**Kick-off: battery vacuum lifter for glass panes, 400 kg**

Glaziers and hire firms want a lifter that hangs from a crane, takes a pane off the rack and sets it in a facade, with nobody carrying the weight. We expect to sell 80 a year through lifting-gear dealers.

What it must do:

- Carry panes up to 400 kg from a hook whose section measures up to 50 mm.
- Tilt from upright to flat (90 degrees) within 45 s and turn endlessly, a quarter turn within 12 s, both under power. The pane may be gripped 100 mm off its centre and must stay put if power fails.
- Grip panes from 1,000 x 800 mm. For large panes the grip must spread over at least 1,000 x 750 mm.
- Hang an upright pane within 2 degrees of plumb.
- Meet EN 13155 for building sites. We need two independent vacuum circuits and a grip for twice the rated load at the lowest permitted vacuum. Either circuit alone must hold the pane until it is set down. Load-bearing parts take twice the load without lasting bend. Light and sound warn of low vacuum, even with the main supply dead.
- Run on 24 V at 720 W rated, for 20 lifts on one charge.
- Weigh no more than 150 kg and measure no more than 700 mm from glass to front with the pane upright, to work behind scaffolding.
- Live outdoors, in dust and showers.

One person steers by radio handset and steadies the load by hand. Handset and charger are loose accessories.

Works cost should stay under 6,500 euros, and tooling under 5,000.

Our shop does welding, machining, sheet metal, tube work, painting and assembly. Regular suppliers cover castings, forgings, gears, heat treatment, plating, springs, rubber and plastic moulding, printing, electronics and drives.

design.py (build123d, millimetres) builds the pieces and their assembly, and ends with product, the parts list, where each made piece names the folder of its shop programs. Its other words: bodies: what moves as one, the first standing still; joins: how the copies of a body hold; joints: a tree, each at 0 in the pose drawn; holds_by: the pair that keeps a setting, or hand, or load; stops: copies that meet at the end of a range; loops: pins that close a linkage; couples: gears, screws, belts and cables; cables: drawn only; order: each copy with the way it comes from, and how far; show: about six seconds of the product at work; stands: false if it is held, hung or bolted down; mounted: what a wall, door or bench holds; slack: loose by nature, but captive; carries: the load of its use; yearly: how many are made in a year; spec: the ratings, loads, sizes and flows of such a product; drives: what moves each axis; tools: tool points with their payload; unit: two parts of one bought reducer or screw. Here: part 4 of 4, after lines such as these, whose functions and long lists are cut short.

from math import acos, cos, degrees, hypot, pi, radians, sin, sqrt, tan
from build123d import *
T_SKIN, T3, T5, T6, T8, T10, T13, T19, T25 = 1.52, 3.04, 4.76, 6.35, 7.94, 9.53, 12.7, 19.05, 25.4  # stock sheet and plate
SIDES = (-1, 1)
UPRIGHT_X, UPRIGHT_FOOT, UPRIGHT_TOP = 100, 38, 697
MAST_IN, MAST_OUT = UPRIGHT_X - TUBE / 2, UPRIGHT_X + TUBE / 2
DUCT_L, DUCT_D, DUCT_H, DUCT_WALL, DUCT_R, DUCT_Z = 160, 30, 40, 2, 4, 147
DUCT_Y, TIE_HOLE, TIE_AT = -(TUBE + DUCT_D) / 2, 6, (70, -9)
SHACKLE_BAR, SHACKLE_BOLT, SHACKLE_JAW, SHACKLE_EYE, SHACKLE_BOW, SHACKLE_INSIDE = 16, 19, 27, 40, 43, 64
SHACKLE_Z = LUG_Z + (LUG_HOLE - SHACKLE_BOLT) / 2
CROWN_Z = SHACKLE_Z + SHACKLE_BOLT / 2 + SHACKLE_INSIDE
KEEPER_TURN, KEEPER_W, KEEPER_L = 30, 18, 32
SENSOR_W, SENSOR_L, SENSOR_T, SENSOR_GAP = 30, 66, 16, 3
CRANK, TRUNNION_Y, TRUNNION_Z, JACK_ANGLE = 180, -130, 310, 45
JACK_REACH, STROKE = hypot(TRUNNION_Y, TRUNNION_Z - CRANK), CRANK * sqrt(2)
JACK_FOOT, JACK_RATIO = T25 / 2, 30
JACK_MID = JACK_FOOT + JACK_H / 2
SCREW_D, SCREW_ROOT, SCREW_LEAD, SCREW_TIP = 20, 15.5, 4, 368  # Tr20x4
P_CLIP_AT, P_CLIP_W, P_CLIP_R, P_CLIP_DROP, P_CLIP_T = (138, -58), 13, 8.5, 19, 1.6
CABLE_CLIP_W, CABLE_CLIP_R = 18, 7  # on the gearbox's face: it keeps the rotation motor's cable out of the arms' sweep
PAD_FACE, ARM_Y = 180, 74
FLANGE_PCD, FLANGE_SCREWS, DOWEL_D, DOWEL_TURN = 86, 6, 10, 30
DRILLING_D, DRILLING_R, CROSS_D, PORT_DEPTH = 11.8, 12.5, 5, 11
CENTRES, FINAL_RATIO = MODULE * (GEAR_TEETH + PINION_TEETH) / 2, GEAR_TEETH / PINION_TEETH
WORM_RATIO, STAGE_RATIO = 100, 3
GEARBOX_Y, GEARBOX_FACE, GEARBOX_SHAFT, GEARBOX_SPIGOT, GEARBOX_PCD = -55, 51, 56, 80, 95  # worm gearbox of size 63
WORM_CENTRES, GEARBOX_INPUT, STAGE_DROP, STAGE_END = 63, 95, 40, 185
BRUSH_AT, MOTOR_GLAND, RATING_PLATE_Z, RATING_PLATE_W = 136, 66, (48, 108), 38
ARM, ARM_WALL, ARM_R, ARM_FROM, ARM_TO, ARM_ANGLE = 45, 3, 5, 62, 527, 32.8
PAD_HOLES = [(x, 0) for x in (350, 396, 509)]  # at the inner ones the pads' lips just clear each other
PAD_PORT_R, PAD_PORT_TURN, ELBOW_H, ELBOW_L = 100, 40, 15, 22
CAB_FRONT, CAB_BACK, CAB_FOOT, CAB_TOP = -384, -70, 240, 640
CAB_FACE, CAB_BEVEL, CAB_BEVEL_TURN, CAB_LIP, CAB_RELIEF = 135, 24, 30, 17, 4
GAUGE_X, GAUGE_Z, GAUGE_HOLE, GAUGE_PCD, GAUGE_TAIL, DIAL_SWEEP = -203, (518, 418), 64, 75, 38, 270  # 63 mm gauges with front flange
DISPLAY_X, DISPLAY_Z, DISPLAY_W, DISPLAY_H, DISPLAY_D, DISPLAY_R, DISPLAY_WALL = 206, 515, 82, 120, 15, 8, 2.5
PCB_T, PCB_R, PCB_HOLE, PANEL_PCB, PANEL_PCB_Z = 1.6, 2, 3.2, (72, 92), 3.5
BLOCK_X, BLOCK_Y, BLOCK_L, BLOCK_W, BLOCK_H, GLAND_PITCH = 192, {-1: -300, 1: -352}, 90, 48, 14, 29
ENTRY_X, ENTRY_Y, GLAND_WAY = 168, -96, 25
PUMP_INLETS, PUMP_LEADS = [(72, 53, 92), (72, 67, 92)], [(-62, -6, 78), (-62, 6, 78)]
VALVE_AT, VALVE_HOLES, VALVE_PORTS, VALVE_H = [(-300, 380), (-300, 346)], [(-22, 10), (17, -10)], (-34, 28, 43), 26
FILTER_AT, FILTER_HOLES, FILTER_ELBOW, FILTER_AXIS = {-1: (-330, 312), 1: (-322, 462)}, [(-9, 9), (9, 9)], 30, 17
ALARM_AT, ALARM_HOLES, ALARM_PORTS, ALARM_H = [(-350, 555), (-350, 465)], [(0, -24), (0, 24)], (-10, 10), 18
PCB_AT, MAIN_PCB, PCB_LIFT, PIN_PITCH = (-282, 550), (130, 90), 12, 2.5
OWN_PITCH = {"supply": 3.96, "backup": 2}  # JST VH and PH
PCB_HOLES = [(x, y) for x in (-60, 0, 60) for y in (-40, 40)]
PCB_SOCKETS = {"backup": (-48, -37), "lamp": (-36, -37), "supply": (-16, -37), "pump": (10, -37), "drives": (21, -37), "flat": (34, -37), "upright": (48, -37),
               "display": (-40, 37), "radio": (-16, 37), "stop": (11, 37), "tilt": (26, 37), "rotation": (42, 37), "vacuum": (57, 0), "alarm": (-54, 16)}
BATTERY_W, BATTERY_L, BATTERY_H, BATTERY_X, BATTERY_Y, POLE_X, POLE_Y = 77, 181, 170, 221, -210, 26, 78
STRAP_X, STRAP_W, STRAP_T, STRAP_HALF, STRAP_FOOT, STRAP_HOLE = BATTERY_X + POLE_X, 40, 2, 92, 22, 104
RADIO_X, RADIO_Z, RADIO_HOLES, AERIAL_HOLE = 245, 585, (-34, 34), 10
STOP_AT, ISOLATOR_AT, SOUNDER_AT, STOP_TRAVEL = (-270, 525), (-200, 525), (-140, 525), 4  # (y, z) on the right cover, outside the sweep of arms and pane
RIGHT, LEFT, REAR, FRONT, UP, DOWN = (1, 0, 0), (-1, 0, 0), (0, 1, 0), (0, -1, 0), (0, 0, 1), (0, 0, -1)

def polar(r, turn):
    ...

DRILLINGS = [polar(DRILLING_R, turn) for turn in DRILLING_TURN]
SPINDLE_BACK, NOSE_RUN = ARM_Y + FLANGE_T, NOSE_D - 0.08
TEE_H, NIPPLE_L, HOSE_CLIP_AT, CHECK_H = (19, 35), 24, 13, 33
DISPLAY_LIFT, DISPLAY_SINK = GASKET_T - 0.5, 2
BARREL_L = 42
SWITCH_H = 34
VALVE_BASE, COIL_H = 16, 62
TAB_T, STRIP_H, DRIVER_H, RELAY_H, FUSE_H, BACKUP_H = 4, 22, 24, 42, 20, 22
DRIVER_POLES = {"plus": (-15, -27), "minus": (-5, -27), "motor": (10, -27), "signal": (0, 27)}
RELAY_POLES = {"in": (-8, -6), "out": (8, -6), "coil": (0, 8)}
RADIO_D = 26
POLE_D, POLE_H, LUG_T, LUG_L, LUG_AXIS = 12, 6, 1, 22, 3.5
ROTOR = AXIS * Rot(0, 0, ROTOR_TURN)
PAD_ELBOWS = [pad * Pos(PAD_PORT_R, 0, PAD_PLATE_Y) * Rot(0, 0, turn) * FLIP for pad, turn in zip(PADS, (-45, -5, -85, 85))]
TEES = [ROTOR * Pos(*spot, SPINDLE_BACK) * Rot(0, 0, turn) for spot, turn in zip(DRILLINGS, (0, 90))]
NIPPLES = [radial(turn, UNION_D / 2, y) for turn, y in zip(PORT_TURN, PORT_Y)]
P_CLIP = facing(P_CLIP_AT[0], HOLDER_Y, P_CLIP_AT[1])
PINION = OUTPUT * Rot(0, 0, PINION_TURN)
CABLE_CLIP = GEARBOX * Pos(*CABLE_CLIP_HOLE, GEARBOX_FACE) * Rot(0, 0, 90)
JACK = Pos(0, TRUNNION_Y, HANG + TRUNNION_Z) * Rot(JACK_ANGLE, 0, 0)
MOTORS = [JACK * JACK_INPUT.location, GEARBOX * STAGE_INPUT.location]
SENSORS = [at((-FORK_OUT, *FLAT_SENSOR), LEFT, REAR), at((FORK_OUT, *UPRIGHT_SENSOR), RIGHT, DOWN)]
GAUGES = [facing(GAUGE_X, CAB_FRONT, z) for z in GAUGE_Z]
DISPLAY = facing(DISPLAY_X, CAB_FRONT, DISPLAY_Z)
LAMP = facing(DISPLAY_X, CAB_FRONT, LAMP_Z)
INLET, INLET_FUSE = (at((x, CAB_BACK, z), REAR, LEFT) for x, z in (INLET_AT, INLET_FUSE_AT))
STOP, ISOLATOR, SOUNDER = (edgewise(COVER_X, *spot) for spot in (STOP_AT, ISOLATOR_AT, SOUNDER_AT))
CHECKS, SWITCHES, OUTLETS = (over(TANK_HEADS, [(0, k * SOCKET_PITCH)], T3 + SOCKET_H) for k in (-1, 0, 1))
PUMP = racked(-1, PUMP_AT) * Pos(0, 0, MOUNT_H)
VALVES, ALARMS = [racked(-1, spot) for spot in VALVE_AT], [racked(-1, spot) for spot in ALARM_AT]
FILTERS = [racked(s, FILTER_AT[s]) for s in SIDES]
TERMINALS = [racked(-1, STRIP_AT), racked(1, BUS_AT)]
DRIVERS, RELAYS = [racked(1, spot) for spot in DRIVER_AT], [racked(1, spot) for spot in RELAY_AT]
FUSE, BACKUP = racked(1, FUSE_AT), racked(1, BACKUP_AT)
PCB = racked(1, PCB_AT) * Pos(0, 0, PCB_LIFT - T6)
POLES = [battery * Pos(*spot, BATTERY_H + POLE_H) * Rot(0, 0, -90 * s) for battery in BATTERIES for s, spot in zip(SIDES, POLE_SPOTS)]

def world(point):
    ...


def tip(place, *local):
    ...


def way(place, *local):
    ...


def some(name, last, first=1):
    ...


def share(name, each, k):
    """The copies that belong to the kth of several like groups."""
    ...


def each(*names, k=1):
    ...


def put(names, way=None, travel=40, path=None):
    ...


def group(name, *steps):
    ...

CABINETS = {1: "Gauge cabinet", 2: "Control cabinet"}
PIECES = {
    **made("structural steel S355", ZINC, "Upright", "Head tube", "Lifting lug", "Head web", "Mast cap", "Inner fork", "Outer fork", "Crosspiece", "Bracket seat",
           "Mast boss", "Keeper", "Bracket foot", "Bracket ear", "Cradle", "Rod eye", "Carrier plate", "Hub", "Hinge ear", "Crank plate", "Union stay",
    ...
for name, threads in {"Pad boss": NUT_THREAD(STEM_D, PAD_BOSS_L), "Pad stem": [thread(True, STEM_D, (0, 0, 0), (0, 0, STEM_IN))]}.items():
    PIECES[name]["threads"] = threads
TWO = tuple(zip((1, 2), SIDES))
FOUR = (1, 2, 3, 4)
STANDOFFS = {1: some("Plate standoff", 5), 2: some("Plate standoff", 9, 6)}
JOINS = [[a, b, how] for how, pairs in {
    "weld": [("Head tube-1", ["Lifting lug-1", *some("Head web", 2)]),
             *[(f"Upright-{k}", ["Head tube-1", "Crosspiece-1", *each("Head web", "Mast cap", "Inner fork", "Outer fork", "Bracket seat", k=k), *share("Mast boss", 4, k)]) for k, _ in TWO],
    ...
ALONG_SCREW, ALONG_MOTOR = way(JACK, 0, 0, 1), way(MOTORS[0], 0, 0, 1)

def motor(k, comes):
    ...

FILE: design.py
def fitted_cabinet(k, s):
    """What both cabinets get first: pressed-in nuts, floor and roof, the side plate and the glands."""
    name, out, inward, nuts = CABINETS[k], (s, 0, 0), (-s, 0, 0), share("Cover nut", 4, k)
    return [put(f"{name}-1"), put(STANDOFFS[k], inward), put(some("Gauge nut", 6) if s < 0 else some("Display nut", 4), REAR, 10),
            group(f"floor {k}", put(f"{name} floor-1"), put(nuts[::2], inward, 10), put(share("Block nut", 2, k), UP, 10)), put(f"@floor {k}", DOWN),
            group(f"roof {k}", put(f"{name} roof-1"), put(nuts[1::2], inward, 10)), put(f"@roof {k}", UP),
            put(f"Side plate-{k}", inward), put(share("Cabinet washer", 6, k), out, 20), put(share("Cabinet screw", 6, k), out, 20),
            put(f"Gland block-{k}", DOWN), put(share("Block screw", 2, k), DOWN), *[put(gland, DOWN) for gland in share("Gland", 3, k)],
            put(f"Bundle gland-{k}", DOWN), put(f"Gland nut-{k}", UP, 20)]


ORDER = [
    put("Head tube-1"), put("Lifting lug-1", RIGHT, 100),
    *[step for k, s in TWO for step in (
        group(f"upright {k}", put(f"Upright-{k}"), put(share("Mast boss", 4, k), (s, 0, 0)), put(f"Outer fork-{k}", (s, 0, 0)), put(f"Inner fork-{k}", (-s, 0, 0)),
              put(f"Bracket seat-{k}", FRONT), put(f"Mast cap-{k}", UP)),
        put(f"@upright {k}", (s, 0, 0)))],
    put(some("Head web", 2), REAR), put("Crosspiece-1", FRONT), *[put(f"Duct bush-{k}", (s, 0, 0), 15) for k, s in TWO],
    group("carrier", put("Carrier plate-1"), put("Hub-1", FRONT), put(some("Crank plate", 2), UP), put(some("Hinge ear", 4), FRONT),
          *[put(f"Rib-{k}", (s, 0, -1)) for k, s in TWO], put("Union stay-1", (1, 0, 1), 10), put("Hose bracket-1", FRONT, 60),
          *[put(f"Hinge bush-{k}", (s, 0, 0), 15) for k, s in zip(FOUR, (1, -1, -1, 1))],
          group("striker", put("Striker-1"), put("Striker nut-1", REAR)), put("@striker", FRONT),
          group("target", put("Target screw-1"), put("Target nut-1", REAR)), put("@target", FRONT),
          group("guard", put("Guard face-1"), put("Guard band-1", REAR)), put("@guard", REAR), put(some("Guard screw", 4), REAR),
          *[put(f"{name}-{k}", (0, s, 0), 60) for k, s in TWO for name in ("Hub circlip", "Spindle bearing cup")],
          group("rotor", put("Front disc-1"), put(some("Arm", 4), REAR), put("Rear disc-1", REAR), put(some("Arm sleeve", 4 * len(PAD_HOLES)), REAR, 60), put("Spindle-1", REAR, 230),
                group("gear", put("Gear-1"), put("Gear shield-1", REAR), put(some("Shield screw", 3), REAR)), put("@gear", FRONT, 170),
                put("Flange dowel-1", REAR, 80), put(some("Flange screw", FLANGE_SCREWS), REAR, 80), put(some("Port plug", 2), FRONT),
                put("Sealing disc-2", FRONT, 140), put("Spindle bearing cone-2", FRONT, 140), put("Short tee-1", REAR, 60), put("Long tee-1", REAR, 60)),
          put("@rotor", REAR, 170), put("Spindle bearing cone-1", FRONT, 100), put("Sealing disc-1", FRONT, 80), put("Spindle nut-1", FRONT, 80),
          group("union", put("Union body-1"), put(some("Union O ring", 4), FRONT, 60), *[put(f"Union guide ring-{k}", (0, -s, 0), 10) for k, s in TWO],
                *[put(f"{name}-{k}", (s, 0, -1)) for k, s in TWO for name in ("Union nipple", "Hose clip")]),
          put("@union", FRONT, 70), put("Union cap-1", FRONT), put("Union cap screw-1", FRONT), put("Stay nut-1", FRONT, 60), put("Stay bolt-1", (1, 0, 1)),
          put("P clip-1", FRONT), put("P clip screw-1", FRONT),
          group("rotation drive",
                put([*each("Gearbox case", "Worm wheel", "Worm shaft", "First stage case", "First stage pinion"), *some("Gearbox bearing", 2), *some("Gearbox seal", 2)]),
                put("Pinion housing-1", REAR),
                group("pinion", put("Pinion-1"), put(each("Pinion bearing outer", "Pinion bearing inner"), FRONT, 160), put("Pinion key-1", way(PINION, 1, 0, 0))),
                put("@pinion", REAR, 160), put("Gearbox adapter-1", REAR, 60), put(some("Gearbox screw", 4), REAR, 60), put("End washer-1", FRONT), put("End bolt-1", FRONT)),
          put("@rotation drive", FRONT, 200), *[put(some(name, 3), FRONT, 30) for name in ("Adapter washer", "Adapter lock washer", "Adapter bolt")],
          *[step for k, s in TWO for step in (group(f"setter {k}", put(f"Setting screw-{k}"), put(f"Setting nut-{k}", (-s, 0, 1))), put(f"@setter {k}", (s, 0, -1), 25))],
          put("Pinion hood-1", REAR), put(some("Guard screw", 6, 5), REAR), *motor(2, RIGHT), put("Cable clip-1", FRONT), put("Cable clip screw-1", FRONT),
          group("rod eye", put("Rod eye-1"), put("Pivot bush-3", LEFT), put("Pivot bush-4", RIGHT)), put("@rod eye", UP, 60),
          put("Eye pin-1", LEFT, 70), put("Eye pin clip-1", UP)),
    put("@carrier", REAR, 200),
    *[step for k, s in TWO for step in (
        put(f"Hinge pin-{k}", (s, 0, 0), 100), put(f"Keeper-{k}", path=[[0, *polar(2.5, KEEPER_TURN)], [s * 30, 0, 0]]), put(share("Keeper screw", 2, k), (s, 0, 0)),
        put(f"Limit sensor-{k}", (s, 0, 0)), put(share("Sensor screw", 2, k), (s, 0, 0)))],
    group("cradle", put("Cradle-1"), *[step for k, s in TWO for step in (
        put(f"Trunnion pin-{k}", (s, 0, 0)),
        group(f"bracket {k}", put(f"Bracket foot-{k}"), put(f"Bracket ear-{k}", FRONT), put(f"Pivot bush-{k}", (-s, 0, 0))), put(f"@bracket {k}", (s, 0, 0)))]),
    put("@cradle", FRONT), put(some("Bracket screw", 8), FRONT),
    group("jack", put([*each("Jack case", "Jack wheel", "Jack worm", "Jack screw"), *some("Jack thrust bearing", 2)]), put("Jam nut-1", way(JACK, 0, 0, -1))),
    put("@jack", ALONG_SCREW, 220), put(some("Jack bolt", 4), ALONG_SCREW, 100),
    put("Cross pin-1", RIGHT, 30), *motor(1, ALONG_MOTOR),
    group("gauge cabinet", *fitted_cabinet(1, -1),
          group("vacuum unit", put("Vacuum plate-1"), put(some("Alarm switch", 2), LEFT), put(some("Alarm switch screw", 4), LEFT),
                *[step for k, _ in TWO for step in (
                    group(f"reserve {k}", put(f"Reserve head-{k}"), put(share("Reserve socket", 3, k), FRONT), put(f"Reserve tube-{k}", REAR), put(f"Reserve end-{k}", REAR)),
                    put(f"@reserve {k}", LEFT, 120))],
                put(some("Reserve screw", 8), LEFT, 15), *[put(some(name, 2), FRONT) for name in ("Reserve elbow", "Vacuum switch", "Check valve")],
                put(some("Pump mount", 3), LEFT), put("Vacuum pump-1", LEFT, 120), put(some("Pump screw", 3), LEFT),
                put(some("Release valve", 2), LEFT), put(some("Valve screw", 4), LEFT), put(each("Filter head", "Filter bowl"), LEFT), put(share("Filter screw", 2, 1), LEFT),
                put("Terminal block-1", LEFT), put(some("Tab screw", 2), LEFT)),
          put("@vacuum unit", LEFT, 180), put(some("Plate screw", 5), LEFT, 20),
          *[put(each("Gauge case", "Gauge dial", "Gauge pointer", "Gauge window", k=k), FRONT, 60) for k, _ in TWO], put(some("Gauge screw", 6), FRONT)),
    put("@gauge cabinet", LEFT), put(share("Side bolt", 4, 1), LEFT),
    group("handlebar", put("Handlebar-1"), put("Handlebar end-1", LEFT), put("Handlebar end-2", RIGHT)), put("@handlebar", RIGHT),
    group("control cabinet", *fitted_cabinet(2, 1),
          group("control unit", put("Control plate-1"), put(some("Board standoff", len(PCB_HOLES)), LEFT), put("Control board-1", RIGHT), put(some("Board screw", len(PCB_HOLES)), RIGHT),
                put(each("Filter head", "Filter bowl", k=2), RIGHT), put(share("Filter screw", 2, 2), RIGHT),
                put(["Distribution block-1", "Fuse holder-1", "Backup battery-1", *some("Motor driver", 2), *some("Power relay", 2)], RIGHT), put(some("Tab screw", 14, 3), RIGHT)),
          put("@control unit", RIGHT, 180), put(some("Plate screw", 9, 6), RIGHT, 20),
          put("Radio receiver-1", path=[[0, -50, 0], [120, 0, 0]]), put(some("Radio screw", 2), REAR),
          put("Green lamp-1", FRONT, 60), put("Panel nut-1", REAR, 50), put("Charger inlet-1", REAR, 60), put("Panel nut-2", FRONT, 50),
          put("Inlet fuse-1", REAR, 60), put("Panel nut-3", FRONT, 50), put("Display gasket-1", FRONT),
          group("display", put("Display case-1"), put("Display lens-1", REAR), put(some("Key cap", 3), REAR),
                group("keys", put("Display board-1"), put(some("Display key", 3), FRONT)),
                put("@keys", REAR), put(some("Display board screw", 4), REAR)),
          put("@display", FRONT), put(some("Display screw", 4), FRONT)),
    put("@control cabinet", RIGHT), put(share("Side bolt", 4, 2), RIGHT),
    *[put(f"{name}-{k}", (s, 0, 0), 20) for k, s in TWO for name in ("Handlebar washer", "Dome nut")],
    *[step for k in FOUR for step in (
        group(f"pad {k}", put(f"Pad plate-{k}"), put(f"Pad boss-{k}", FRONT), put(f"Pad stem-{k}", FRONT), put(f"Pad elbow-{k}", FRONT), put(f"Pad seal-{k}", REAR)),
        put(f"@pad {k}", REAR, 100))],
    put(some("Pad washer", 4), FRONT), put(some("Pad nut", 4), FRONT),
    put("Battery cushion-2", RIGHT, 180), put("Battery-1", path=[[BATTERY_W, 0, 0], [0, 0, CAB_LIP], [120, 0, 0]]), put("Battery-2", path=[[0, 0, CAB_LIP], [120, 0, 0]]),
    group("strap", put("Battery strap-1"), put("Strap plate-1", DOWN), put(some("Strap nut", 2), UP), put("Battery cushion-1", DOWN)),
    put("@strap", path=[[0, 0, CAB_LIP], [140, 0, 0]]), put(some("Strap screw", 2), DOWN),
    *[put(some(name, 4), UP, 20) for name in ("Pole lug", "Pole bolt", "Pole boot")],
    put("Cabinet cover-1", LEFT), put(share("Cover screw", 4, 1), LEFT),
    group("cover", put("Control cover-1"), put("Battery cushion-3", LEFT), put(each("Stop switch", "Stop button"), RIGHT, 60), put("Panel nut-4", LEFT, 50),
          put("Sounder-1", RIGHT, 60), put("Panel nut-5", LEFT, 50), put(each("Isolator switch", "Isolator knob"), RIGHT, 60), put("Isolator nut-1", LEFT, 50)),
    put("@cover", RIGHT, 60), put(share("Cover screw", 4, 2), RIGHT),
    group("shackle", put("Shackle bow-1"), {**put("Lifting ring-1", path=[[-14.5, 0, 0], [0, 0, -100]]),
                                            "turn": {"at": world((0, 0, CROWN_Z - SHACKLE_BOW / 2)), "axis": REAR, "angle": 90}}),
    put("@shackle", UP, 60),
    put("Shackle bolt-1", RIGHT, 100), put("Shackle nut-1", LEFT), put("Split pin-1", UP),
]


# ---------------------------------------------------------------- hoses and cables

PALE, BLUE, JACKET, PLUS, SIGNAL = "#c9cbcc plastic", "#1f5f9e plastic", "black rubber", "#c0222e plastic", "#8e9092 plastic"


def laid(corners, d):
    """Points on the frame along straight runs from corner to corner, with a bend at each."""
    corners = [Vector(c) for c in corners]
    runs = [b - a for a, b in zip(corners, corners[1:])]
    wish = [0, *[4.5 * d * tan(radians(a.get_angle(b)) / 2) for a, b in zip(runs, runs[1:])], 0]
    room = [min(1, (run.length - 1) / (a + b or 1)) for run, a, b in zip(runs, wish, wish[1:])]
    marks = [(corners[0], runs[0])]
    for k in range(1, len(runs)):
        back = wish[k] * min(room[k - 1], room[k])
        marks += [(corners[k] - runs[k - 1].normalized() * back, runs[k - 1]), (corners[k] + runs[k].normalized() * back, runs[k])]
    return [["frame", world(p), list(run.normalized())] for p, run in [*marks, (corners[-1], runs[-1])]]


def slung(start, points, end):
    """A line that hangs free after the marks of start, through points (body, x, y, z), to the mark end."""
    spots = [Vector(start[-1][1]), *[Vector(world(p[1:])) for p in points], Vector(end[1])]
    heads = [((b - a).normalized() + (c - b).normalized()).normalized() for a, b, c in zip(spots, spots[1:], spots[2:])]
    return [*start, *[[p[0], list(spot), list(head)] for p, spot, head in zip(points, spots[1:], heads)], end]


def mouth(body, place, local, heading):
    return [body, world(tip(place, *local)), way(place, *heading)]


def line(d, finish, through):
    return {"d": d, "finish": finish, "through": through}


def run(d, finish, *corners):
    return line(d, finish, laid(corners, d))


def out_to(x, point):
    return x, Vector(point).Y, Vector(point).Z


def hop(d, finish, a, b, x):
    """From one terminal out to the plane x, across, and on to the other."""
    return run(d, finish, a, out_to(x, a), out_to(x, b), b)


def poles(device, thread):
    return [tip(device, 0, s * thread / 4, -BARREL_L) for s in SIDES]


def from_back(d, finish, pole, end):
    """From a device on the back wall to a terminal on the mounting plate."""
    return run(d, finish, pole, pole + (0, -25, 0), out_to(pole.X, end), end)


def from_cover(d, finish, pole, end, x, z):
    """From a device on the cover to a terminal on the mounting plate, by a loop through (x, z) that lets the cover come off."""
    near = pole.X - 10
    return run(d, finish, pole, out_to(near, pole), (near, pole.Y, z), (x, pole.Y, z), out_to(x, end), end)


def socket(name, pin=0):
    """The middle of a JST socket, or the left (-1) or right (1) pin of one with two."""
    x, y = PCB_SOCKETS[name]
    return tip(PCB, x + pin * OWN_PITCH.get(name, PIN_PITCH) / 2, y, PCB_T + 1)


def terminal(k, x, y):
    return tip(TERMINALS[k], x, y, STRIP_H)


def gland(side, k, z):
    return side * (BLOCK_X + k * GLAND_PITCH), BLOCK_Y[side], z


def across(duct, entry, top):
    """Through the crosspiece to the right, and up through the control cabinet's bundle gland."""
    y, z, x, back = DUCT_Y + duct[0], DUCT_Z + duct[1], ENTRY_X + entry[0], ENTRY_Y + entry[1]
    return [(-UPRIGHT_X, y, z), (UPRIGHT_X, y, z), (x, back, GLAND_TIP - 28), (x, back, top)]


def pad_hose(finish, tee, leg, pad, *points):
    start = [mouth("rotor", TEES[tee], (leg * ELBOW_L, 0, TEE_H[tee]), (leg, 0, 0)),
             ["rotor", world(tip(ROTOR * Rot(0, 0, 90 * tee), leg * (ARM_FROM + 8), 0, SPINDLE_BACK + TEE_H[0] + 6 * tee) + Vector(DRILLINGS[1][0] * tee, 0, 0)), way(TEES[tee], leg, 0, 0)]]
    return line(10, finish, slung(start, [("rotor", *p) for p in points], mouth("rotor", PAD_ELBOWS[pad], (ELBOW_L, 0, ELBOW_H), LEFT)))


GLAND_TIP = CAB_FOOT - BLOCK_H - 26
LUGS, PAST_LUGS = ([tip(pole, reach, 0, LUG_AXIS) for pole in POLES] for reach in (LUG_L, LUG_L + 22))  # minus and plus of each battery
ALARM_TIPS = [[tip(alarm, 0, y, ALARM_H) for y in ALARM_PORTS] for alarm in ALARMS]
SECOND_POLE = [tip(ISOLATOR, s * 32 / 4, 0, -BARREL_L) for s in SIDES]
PORTS = [[tip(valve, x, 0, VALVE_H) for x in VALVE_PORTS] for valve in VALVES]  # reserve, pads, gauge
FILTER_IN = [tip(place, FILTER_ELBOW, 0, FILTER_AXIS + ELBOW_L) for place in FILTERS]
FILTER_OUT = [tip(place, -FILTER_ELBOW, -ELBOW_L, FILTER_AXIS) for place in FILTERS]
FUSE_IN, FUSE_OUT = (tip(FUSE, 0, y, FUSE_H) for y in (-15, 15))
DRIVER_TIPS = [{name: tip(driver, *p, DRIVER_H) for name, p in DRIVER_POLES.items()} for driver in DRIVERS]
DRIVE_RELAY, PUMP_RELAY = ({name: tip(relay, *p, RELAY_H) for name, p in RELAY_POLES.items()} for relay in RELAYS)
SENSOR_TAILS = [tip(sensor, 0, -SENSOR_L - 7, SENSOR_T / 2) for sensor in SENSORS]
CLIP_IN, CLIP_OUT = (mouth("carrier", CABLE_CLIP, (s * CABLE_CLIP_W / 2, -P_CLIP_DROP, CABLE_CLIP_R), LEFT) for s in (1, -1))

HOSES = [
    *[run(8, finish, inlet := tip(PUMP, *port), (inlet.X, (check := tip(valve, ELBOW_L, 0, CHECK_H)).Y, inlet.Z), out_to(x, check), check)
      for finish, port, valve, x in zip((PALE, BLUE), PUMP_INLETS, CHECKS, (-285, -262))],
    *[hop(8, finish, tip(outlet, ELBOW_L, 0, ELBOW_H), ports[0], x) for finish, outlet, ports, x in zip((PALE, BLUE), OUTLETS, PORTS, (-282, -270))],
    *[run(6, finish, ports[2], out_to(x, ports[2]), (x, -368, ports[2].Z + 40), (x, -368, tips[0].Z - 40), out_to(x, tips[0]), tips[0])
      for finish, ports, tips, x in zip((PALE, BLUE), PORTS, ALARM_TIPS, (-262, -246))],
    *[hop(6, finish, tips[1], tip(gauge, -ELBOW_L, 0, -GAUGE_TAIL), -278) for finish, tips, gauge in zip((PALE, BLUE), ALARM_TIPS, GAUGES)],
    hop(8, PALE, PORTS[0][1], FILTER_IN[0], -236),
    run(8, BLUE, PORTS[1][1], out_to(-BLOCK_X - GLAND_PITCH, PORTS[1][1]), gland(-1, 1, 270), gland(-1, 1, 160), (-185, -110, 190), *across((-5, 9), (-5, 3), 437),
        (236, -130, 444), out_to(228, FILTER_IN[1]), FILTER_IN[1]),
    line(12, PALE, slung(laid([FILTER_OUT[0], FILTER_OUT[0] + (0, 0, -12), gland(-1, -1, CAB_FOOT + 14), gland(-1, -1, GLAND_TIP - 2)], 12),
                         [("frame", -188, -273, 99), ("frame", -165, -196, 2)], mouth("carrier", NIPPLES[0], (0, 0, NIPPLE_L), DOWN))),
    line(12, BLUE, slung(laid([FILTER_OUT[1], FILTER_OUT[1] + (0, 0, -50), gland(1, 0, CAB_FOOT + 40), gland(1, 0, GLAND_TIP - 2)], 12),
                         [("frame", 193, -331, 159), ("frame", 220, -173, 95), ("carrier", 203, -65, -30)], mouth("carrier", P_CLIP, (P_CLIP_W, -P_CLIP_DROP, P_CLIP_R), LEFT))
         + [mouth("carrier", P_CLIP, (-P_CLIP_W, -P_CLIP_DROP, P_CLIP_R), LEFT), mouth("carrier", NIPPLES[1], (0, 0, NIPPLE_L), DOWN)]),
    pad_hose(PALE, 0, 1, 0, (130, 105, -32), (205, 108, -92), (313, 115, -130), (418, 127, -163), (480, 135, -244), (432, 139, -324), (362, 140, -340)),
    pad_hose(BLUE, 1, 1, 1, (-35, 110, -118), (-120, 110, -128), (-166, 112, -180), (-177, 116, -265), (-201, 120, -363), (-273, 125, -412), (-340, 132, -372)),
    pad_hose(PALE, 0, -1, 2, (-135, 105, 42), (-215, 110, 90), (-362, 115, 85), (-458, 126, 114), (-500, 135, 192), (-472, 139, 262), (-402, 140, 287)),
    pad_hose(BLUE, 1, -1, 3, (50, 112, 170), (150, 125, 310), (304, 135, 385), (438, 138, 378), (481, 140, 323), (451, 140, 283)),
]

WIRES = [
    run(5, PLUS, LUGS[1], PAST_LUGS[1], (LUGS[1].X, -225, FUSE_IN.Z), out_to(LUGS[1].X - 10, FUSE_IN), FUSE_IN),
    run(5, JACKET, LUGS[0], PAST_LUGS[0], (STRAP_X, BATTERY_Y, 436), PAST_LUGS[3], LUGS[3]),
    run(5, JACKET, LUGS[2], PAST_LUGS[2], out_to(250, terminal(1, 12, -8)), terminal(1, 12, -8)),
    *[from_cover(5, PLUS, pole, end, *loop) for pole, end, loop in zip(poles(ISOLATOR, 32), (FUSE_OUT, terminal(1, -12, 8)), ((204, 445), (208, 615)))],
    hop(5, PLUS, terminal(1, 12, 8), DRIVE_RELAY["in"], 216), hop(3, PLUS, terminal(1, 4, 8), PUMP_RELAY["in"], 208),
    *[hop(4, PLUS, DRIVE_RELAY["out"], tips["plus"], 212) for tips in DRIVER_TIPS],
    *[hop(4, JACKET, terminal(1, x, -8), tips["minus"], 200) for tips, x in zip(DRIVER_TIPS, (-4, 4))],
    *[hop(1.6, finish, terminal(1, -20, -8 * s), socket("supply", s), x) for finish, s, x in zip((PLUS, JACKET), SIDES, (186, 190))],
    from_back(4, JACKET, poles(INLET, 22)[1], terminal(1, 20, -8)), from_back(4, PLUS, poles(INLET_FUSE, 22)[0], FUSE_OUT),
    run(4, PLUS, inlet := poles(INLET, 22)[0], inlet + (0, -18, 0), (fuse := poles(INLET_FUSE, 22)[1]) + (0, -18, 0), fuse),
    *[run(3, finish, lead := tip(PUMP, *local), out_to(lead.X - 22, lead), (lead.X - 22, ENTRY_Y + k, 258), (-ENTRY_X, ENTRY_Y + k, 258), (-ENTRY_X, ENTRY_Y + k, GLAND_TIP - 20),
          *across((6, 8 + k), (4 + k, 7), 425), (x, ENTRY_Y + 7, 432), out_to(x, end), end)
      for finish, local, k, x, end in zip((PLUS, JACKET), PUMP_LEADS, (-2, 2), (210, 246), (PUMP_RELAY["out"], terminal(1, -12, -8)))],
    hop(4, SIGNAL, socket("pump"), PUMP_RELAY["coil"], 224), hop(4, SIGNAL, socket("drives"), DRIVE_RELAY["coil"], 219),
    *[from_cover(1.6, SIGNAL, pole, socket("stop", s), *loop) for s, pole, loop in zip(SIDES, poles(STOP, 22), ((208, 470), (204, 620)))],
    *[from_cover(1.6, SIGNAL, pole, socket("alarm", s), *loop) for s, pole, loop in zip(SIDES, poles(SOUNDER, 22), ((238, 470), (220, 605)))],
    *[from_cover(1.6, PLUS, pole, end, x, 600) for pole, end, x in zip(SECOND_POLE, (socket("backup", -1), tip(BACKUP, -6, 20, BACKUP_H)), (202, 214))],
    hop(1.6, JACKET, socket("backup", 1), tip(BACKUP, 6, 20, BACKUP_H), 194),
    *[hop(4, SIGNAL, socket(name), tips["signal"], x) for name, tips, x in zip(("tilt", "rotation"), DRIVER_TIPS, (194, 200))],
    run(4, SIGNAL, socket("radio"), out_to(RADIO_X, socket("radio")), (RADIO_X, CAB_BACK - T_SKIN - RADIO_D, socket("radio").Z)),
    run(5, SIGNAL, socket("display"), out_to(DISPLAY_X, socket("display")), (DISPLAY_X, socket("display").Y, DISPLAY_Z), tip(DISPLAY, 0, 0, DISPLAY_LIFT + PANEL_PCB_Z - 1)),
    *[run(1.6, SIGNAL, pin := socket("lamp", -s), out_to(DISPLAY_X, pin), (DISPLAY_X, pin.Y, pole.Z), pole) for s, pole in zip(SIDES, poles(LAMP, 22))],
    run(7, SIGNAL, terminal(0, 0, -8), out_to(-250, terminal(0, 0, -8)), out_to(-250, gland(-1, 0, 316)), gland(-1, 0, 316), gland(-1, 0, 168), (-160, -130, 182), *across((-5, -1), (3, -5), 412),
        (214, ENTRY_Y - 5, 430), (214, ENTRY_Y - 5, 535), out_to(206, socket("vacuum")), socket("vacuum")),
    *[hop(4, JACKET, terminal(0, x, 8), tip(valve, 0, 0, COIL_H), level) for valve, x, level in zip(VALVES, (-4, 4), (-246, -232))],
    *[hop(4, JACKET, terminal(0, x, 8), tip(switch, ELBOW_L - 4, 0, SWITCH_H), level) for switch, x, level in zip(SWITCHES, (-12, 12), (-296, -291))],
    *[run(4, JACKET, start := terminal(0, x, -8), out_to(level, start), (level, -375, 300), (level, -375, (end := tip(alarm, 0, 0, ALARM_H)).Z), (-200, -352, end.Z), end)
      for alarm, x, level in zip(ALARMS, (-12, 12), (-272, -254))],
    run(4, JACKET, SENSOR_TAILS[0], SENSOR_TAILS[0] + (0, 0, 35), (-MAST_OUT - 16, DUCT_Y - 3, DUCT_Z - 10), *across((-3, -10), (-5, -5), 418),
        (202, ENTRY_Y - 8, 428), (202, ENTRY_Y - 8, 500), out_to(196, socket("flat")), socket("flat")),
    run(4, JACKET, SENSOR_TAILS[1], (ENTRY_X - 16, ENTRY_Y + 1, SENSOR_TAILS[1].Z), (ENTRY_X + 7, ENTRY_Y + 1, DUCT_Z), (ENTRY_X + 7, ENTRY_Y + 1, 410),
        (207, ENTRY_Y + 1, 420), (207, ENTRY_Y + 1, 510), out_to(192, socket("upright")), socket("upright")),
    line(9, JACKET, slung(laid([DRIVER_TIPS[0]["motor"], out_to(245, DRIVER_TIPS[0]["motor"]), (240, BLOCK_Y[1] + 20, 455), gland(1, -1, 300), gland(1, -1, GLAND_TIP - 1)], 9),
                          [("frame", 125, -340, 162), ("jack", 75, -312, 196)], mouth("jack", MOTORS[0], (MOTOR_GLAND, 0, BRUSH_AT), LEFT))),
    line(9, JACKET, slung(laid([DRIVER_TIPS[1]["motor"], out_to(222, DRIVER_TIPS[1]["motor"]), (222, -165, 495), gland(1, 1, 495), gland(1, 1, 300), gland(1, 1, GLAND_TIP - 1)], 9),
                          [("frame", 214, -277, 146), ("frame", 221, -114, 103), ("carrier", 78, -127, -114)], CLIP_IN)
         + slung([CLIP_OUT], [("carrier", 99, -120, -247), ("carrier", 169, -149, -276), ("carrier", 278, -163, -280)], mouth("carrier", MOTORS[1], (MOTOR_GLAND, 0, BRUSH_AT), LEFT))),
]

product = {
    "name": "Battery vacuum glass lifter, 400 kg, with powered tilt and rotation",
    "yearly": 80,
    "pieces": PIECES,

    "bodies": {
        "frame": [],
        "shackle": ["Shackle bow-1", "Shackle bolt-1", "Shackle nut-1", "Split pin-1"],
        "ring": ["Lifting ring-1"],
        "carrier": [*each("Carrier plate", "Hub", "Union stay", "Striker", "Striker nut", "Guard face", "Guard band", "Union body", "Stay bolt", "Pinion housing",
                          "Pinion bearing outer", "Gearbox adapter", "Gearbox case", "First stage case", "Eye pin", "Eye pin clip", "Pinion hood", "Stay nut",
                          "Target screw", "Target nut", "Hose bracket", "P clip", "P clip screw", "Cable clip", "Cable clip screw"), *some("Guard screw", 6),
                    *[copy for name in ("Crank plate", "Rib", "Spindle bearing cup", "Union nipple", "Setting screw", "Setting nut", "Gearbox bearing", "Gearbox seal",
                                        "Hub circlip", "Union guide ring", "Hose clip") for copy in some(name, 2)],
                    *[copy for name in ("Adapter washer", "Adapter lock washer", "Adapter bolt") for copy in some(name, 3)],
                    *[copy for name in ("Hinge ear", "Hinge bush", "Gearbox screw", "Union O ring") for copy in some(name, 4)],
                    *each("Motor stator", "Motor cap", k=2), *share("Brush cover", 4, 2), *share("Motor screw", 4, 2)],
        "rotor": [*each("Spindle", "Spindle nut", "Short tee", "Long tee", "Union cap", "Union cap screw", "Gear", "Front disc", "Rear disc", "Flange dowel"),
                  "Gear shield-1", *some("Shield screw", 3), *some("Arm sleeve", 4 * len(PAD_HOLES)),
                  *some("Spindle bearing cone", 2), *some("Sealing disc", 2), *some("Port plug", 2), *some("Flange screw", FLANGE_SCREWS),
                  *[copy for name in ("Arm", "Pad plate", "Pad boss", "Pad seal", "Pad stem", "Pad washer", "Pad nut", "Pad elbow") for copy in some(name, 4)]],
        "pinion": each("Pinion", "Pinion key", "End washer", "End bolt", "Pinion bearing inner", "Worm wheel"),
        "worm": ["Worm shaft-1"],
        "rotation armature": ["Motor armature-2", "First stage pinion-1"],
        "jack": [*each("Cradle", "Jack case", "Motor stator", "Motor cap"), *some("Trunnion pin", 2), *some("Jack thrust bearing", 2), *some("Jack bolt", 4),
                 *share("Brush cover", 4, 1), *share("Motor screw", 4, 1)],
        "jack screw": [*each("Jack screw", "Rod eye", "Cross pin", "Jam nut"), *some("Pivot bush", 4, 3)],
        "jack wheel": ["Jack wheel-1"],
        "tilt armature": ["Motor armature-1", "Jack worm-1"],
        "stop button": ["Stop button-1"],
        "isolator knob": ["Isolator knob-1"],
        **{f"pointer {k}": [f"Gauge pointer-{k}"] for k, _ in TWO},
    },
    "joins": JOINS,
    "joints": [
        {"name": "tilt", "type": "hinge", "on": "frame", "moves": "carrier", "at": world((0, 0, 0)), "axis": LEFT, "range": [0, 90]},
        {"name": "rotation", "type": "hinge", "on": "carrier", "moves": "rotor", "at": world((0, 0, 0)), "axis": REAR},
        {"name": "pinion", "type": "hinge", "on": "carrier", "moves": "pinion", "at": world((0, 0, -CENTRES)), "axis": REAR},
        {"name": "worm", "type": "hinge", "on": "carrier", "moves": "worm", "at": world((0, GEARBOX_Y, -CENTRES - WORM_CENTRES)), "axis": RIGHT},
        {"name": "rotation motor", "type": "hinge", "on": "carrier", "moves": "rotation armature", "at": MOTORS[1].position, "axis": RIGHT},
        {"name": "jack swing", "type": "hinge", "on": "frame", "moves": "jack", "at": JACK.position, "axis": RIGHT},
        {"name": "jack stroke", "type": "slide", "on": "jack", "moves": "jack screw", "at": JACK.position, "axis": way(JACK, 0, 0, -1), "range": [0, round(STROKE)]},
        {"name": "jack wheel", "type": "hinge", "on": "jack", "moves": "jack wheel", "at": world(tip(JACK, 0, 0, JACK_MID)), "axis": ALONG_SCREW},
        {"name": "tilt motor", "type": "hinge", "on": "jack", "moves": "tilt armature", "at": MOTORS[0].position, "axis": ALONG_MOTOR},
        {"name": "shackle", "type": "hinge", "on": "frame", "moves": "shackle", "at": world((0, 0, SHACKLE_Z)), "axis": RIGHT, "slack": True, "holds_by": "load"},
        {"name": "ring", "type": "hinge", "on": "shackle", "moves": "ring", "at": world((0, 0, CROWN_Z + SHACKLE_BAR / 2)), "axis": RIGHT, "slack": True, "holds_by": "load"},
        {"name": "stop", "type": "slide", "on": "frame", "moves": "stop button", "at": STOP.position, "axis": LEFT, "range": [0, STOP_TRAVEL], "holds_by": each("Stop switch", "Stop button")},
        {"name": "isolator", "type": "hinge", "on": "frame", "moves": "isolator knob", "at": ISOLATOR.position, "axis": RIGHT, "range": [0, 90], "holds_by": each("Isolator switch", "Isolator knob")},
        *[{"name": f"gauge {k}", "type": "hinge", "on": "frame", "moves": f"pointer {k}", "at": gauge.position, "axis": FRONT, "range": [0, DIAL_SWEEP], "holds_by": "load"}
          for k, gauge in enumerate(GAUGES, 1)],
    ],
    # The tilt ends at its two sensors. On an overrun steel meets first, 2 mm short of a sensor: the carrier plate the forks' noses, or the screw's collar the jack.
    "stops": [{"joint": "stop", "at": end, "between": each("Stop button", "Stop switch")} for end in (0, STOP_TRAVEL)],
    "loops": [{"between": ["jack screw", "carrier"], "at": world((0, 0, CRANK)), "axis": RIGHT}],
    "couples": [
        {"follows": "pinion", "drive": "rotation", "ratio": -FINAL_RATIO, "between": ["Pinion-1", "Gear-1"]},
        {"follows": "worm", "drive": "pinion", "ratio": WORM_RATIO, "between": ["Worm shaft-1", "Worm wheel-1"], "unit": True},
        {"follows": "rotation motor", "drive": "worm", "ratio": -STAGE_RATIO, "between": ["First stage pinion-1", "Worm shaft-1"], "unit": True},
        {"follows": "jack wheel", "drive": "jack stroke", "ratio": 360 / SCREW_LEAD, "between": ["Jack wheel-1", "Jack screw-1"], "unit": True},
        {"follows": "tilt motor", "drive": "jack wheel", "ratio": JACK_RATIO, "between": ["Jack worm-1", "Jack wheel-1"], "unit": True},
    ],
    # Each motor gives 0.8 N m at 3000 rpm. Tilt: 6.7 mm/s and 7.5 kN at 20% efficiency, on a lever of 127 mm at least; the jack bears 10 kN.
    # Rotation: 1800:1 at 42% efficiency; the gearbox bears 120 N m before the final 6:1. That starts a 400 kg pane gripped 130 mm off its middle.
    # Neither motor has a brake: the screw (lead angle 4 degrees) and the 100:1 worm (3 degrees) lock themselves, and a dead driver shorts its motor.
    "drives": [{"joint": "tilt", "by": ["Motor stator-1", "Motor armature-1"], "rated": 950, "peak": 1270, "speed": 2.4},
               {"joint": "rotation", "by": ["Motor stator-2", "Motor armature-2"], "rated": 600, "peak": 700, "speed": 10}],
    "tools": [{"on": "Spindle-1", "at": world((0, PAD_FACE, 0)), "payload_kg": 400}],
    # Rails. 24 V, 40 A: two 12 V 24 Ah batteries in series, fuse, isolator, distribution block (6 mm2); behind the fuse, the charger inlet has a 10 A fuse of its own (4 mm2).
    #   24 V drives, 30 A fuse: distribution block, Power relay-1, both drivers (4 mm2).
    #   24 V control, 3 A fuse: distribution block, control board (0.5 mm2). 5 V, 0.5 A: its converter.
    #   9 V backup, 0.1 A: through the isolator's second pole to the board, which measures it. It feeds converter and sounder if the 24 V fails while switched on.
    # Stop loop, in contacts: the stop button, then the receiver's stop relay, feed the coil of Power relay-1. A stop cuts the drives, not the vacuum.
    #   Behind them the receiver's release relay, closed by two keys of the handset together, feeds both valves: the processor alone can't vent a pad.
    # Tilt motor: Motor driver-1; rotation motor: Motor driver-2 (2 x 2.5 mm2, 13 A, limited to 17 and 15 A). Pump: 10 A fuse, Power relay-2 (1.5 mm2, 3.5 A).
    # Control board: both relay coils, the drivers' commands, radio receiver, display, lamp, sounder, two limit sensors, and by one 8-core cable
    #   and Terminal block-1 the two release valves, two vacuum switches and two alarm switches.
    # Vacuum, for each circuit: pump, check valve, reserve, release valve, filter, union, spindle, tee, two opposite pads. The reserve's switch runs the pump
    #   between -0.65 and -0.72 bar; the alarm switch and the gauge lie on the pads' side of the valve, and give green lamp or alarm at -0.6 bar.
    "cables": HOSES + WIRES,
    "order": ORDER,
    "show": [{"move": {"gauge 1": 190, "gauge 2": 190}, "seconds": 0.7}, {"light": True, "seconds": 0.3}, {"move": {"rotation": 90}, "seconds": 1.2},
             {"move": {"tilt": 90}, "seconds": 1.6}, {"move": {"rotation": 180}, "seconds": 1.2}, {"move": {"tilt": 0}, "seconds": 1.5}],
    "carries": [{"on": some("Pad plate", 4), "newtons": 3924}],
    "stands": False,
    "mounted": ["Lifting lug-1"],  # a crane's hook holds the ring, and the lug hangs from it by the shackle
    "spec": {"grams": 147000, "size": [None, 614, None], "volts": 24, "watts": 720,
             "flows": [{"of": "air", "bar": 0.7, "bore": 4, "in": world(tip(tee, 0, 0, -PORT_DEPTH)), "out": world(tip(nipple, 0, 0, -9))}
                       for tee, nipple in zip(TEES, NIPPLES)]},
}
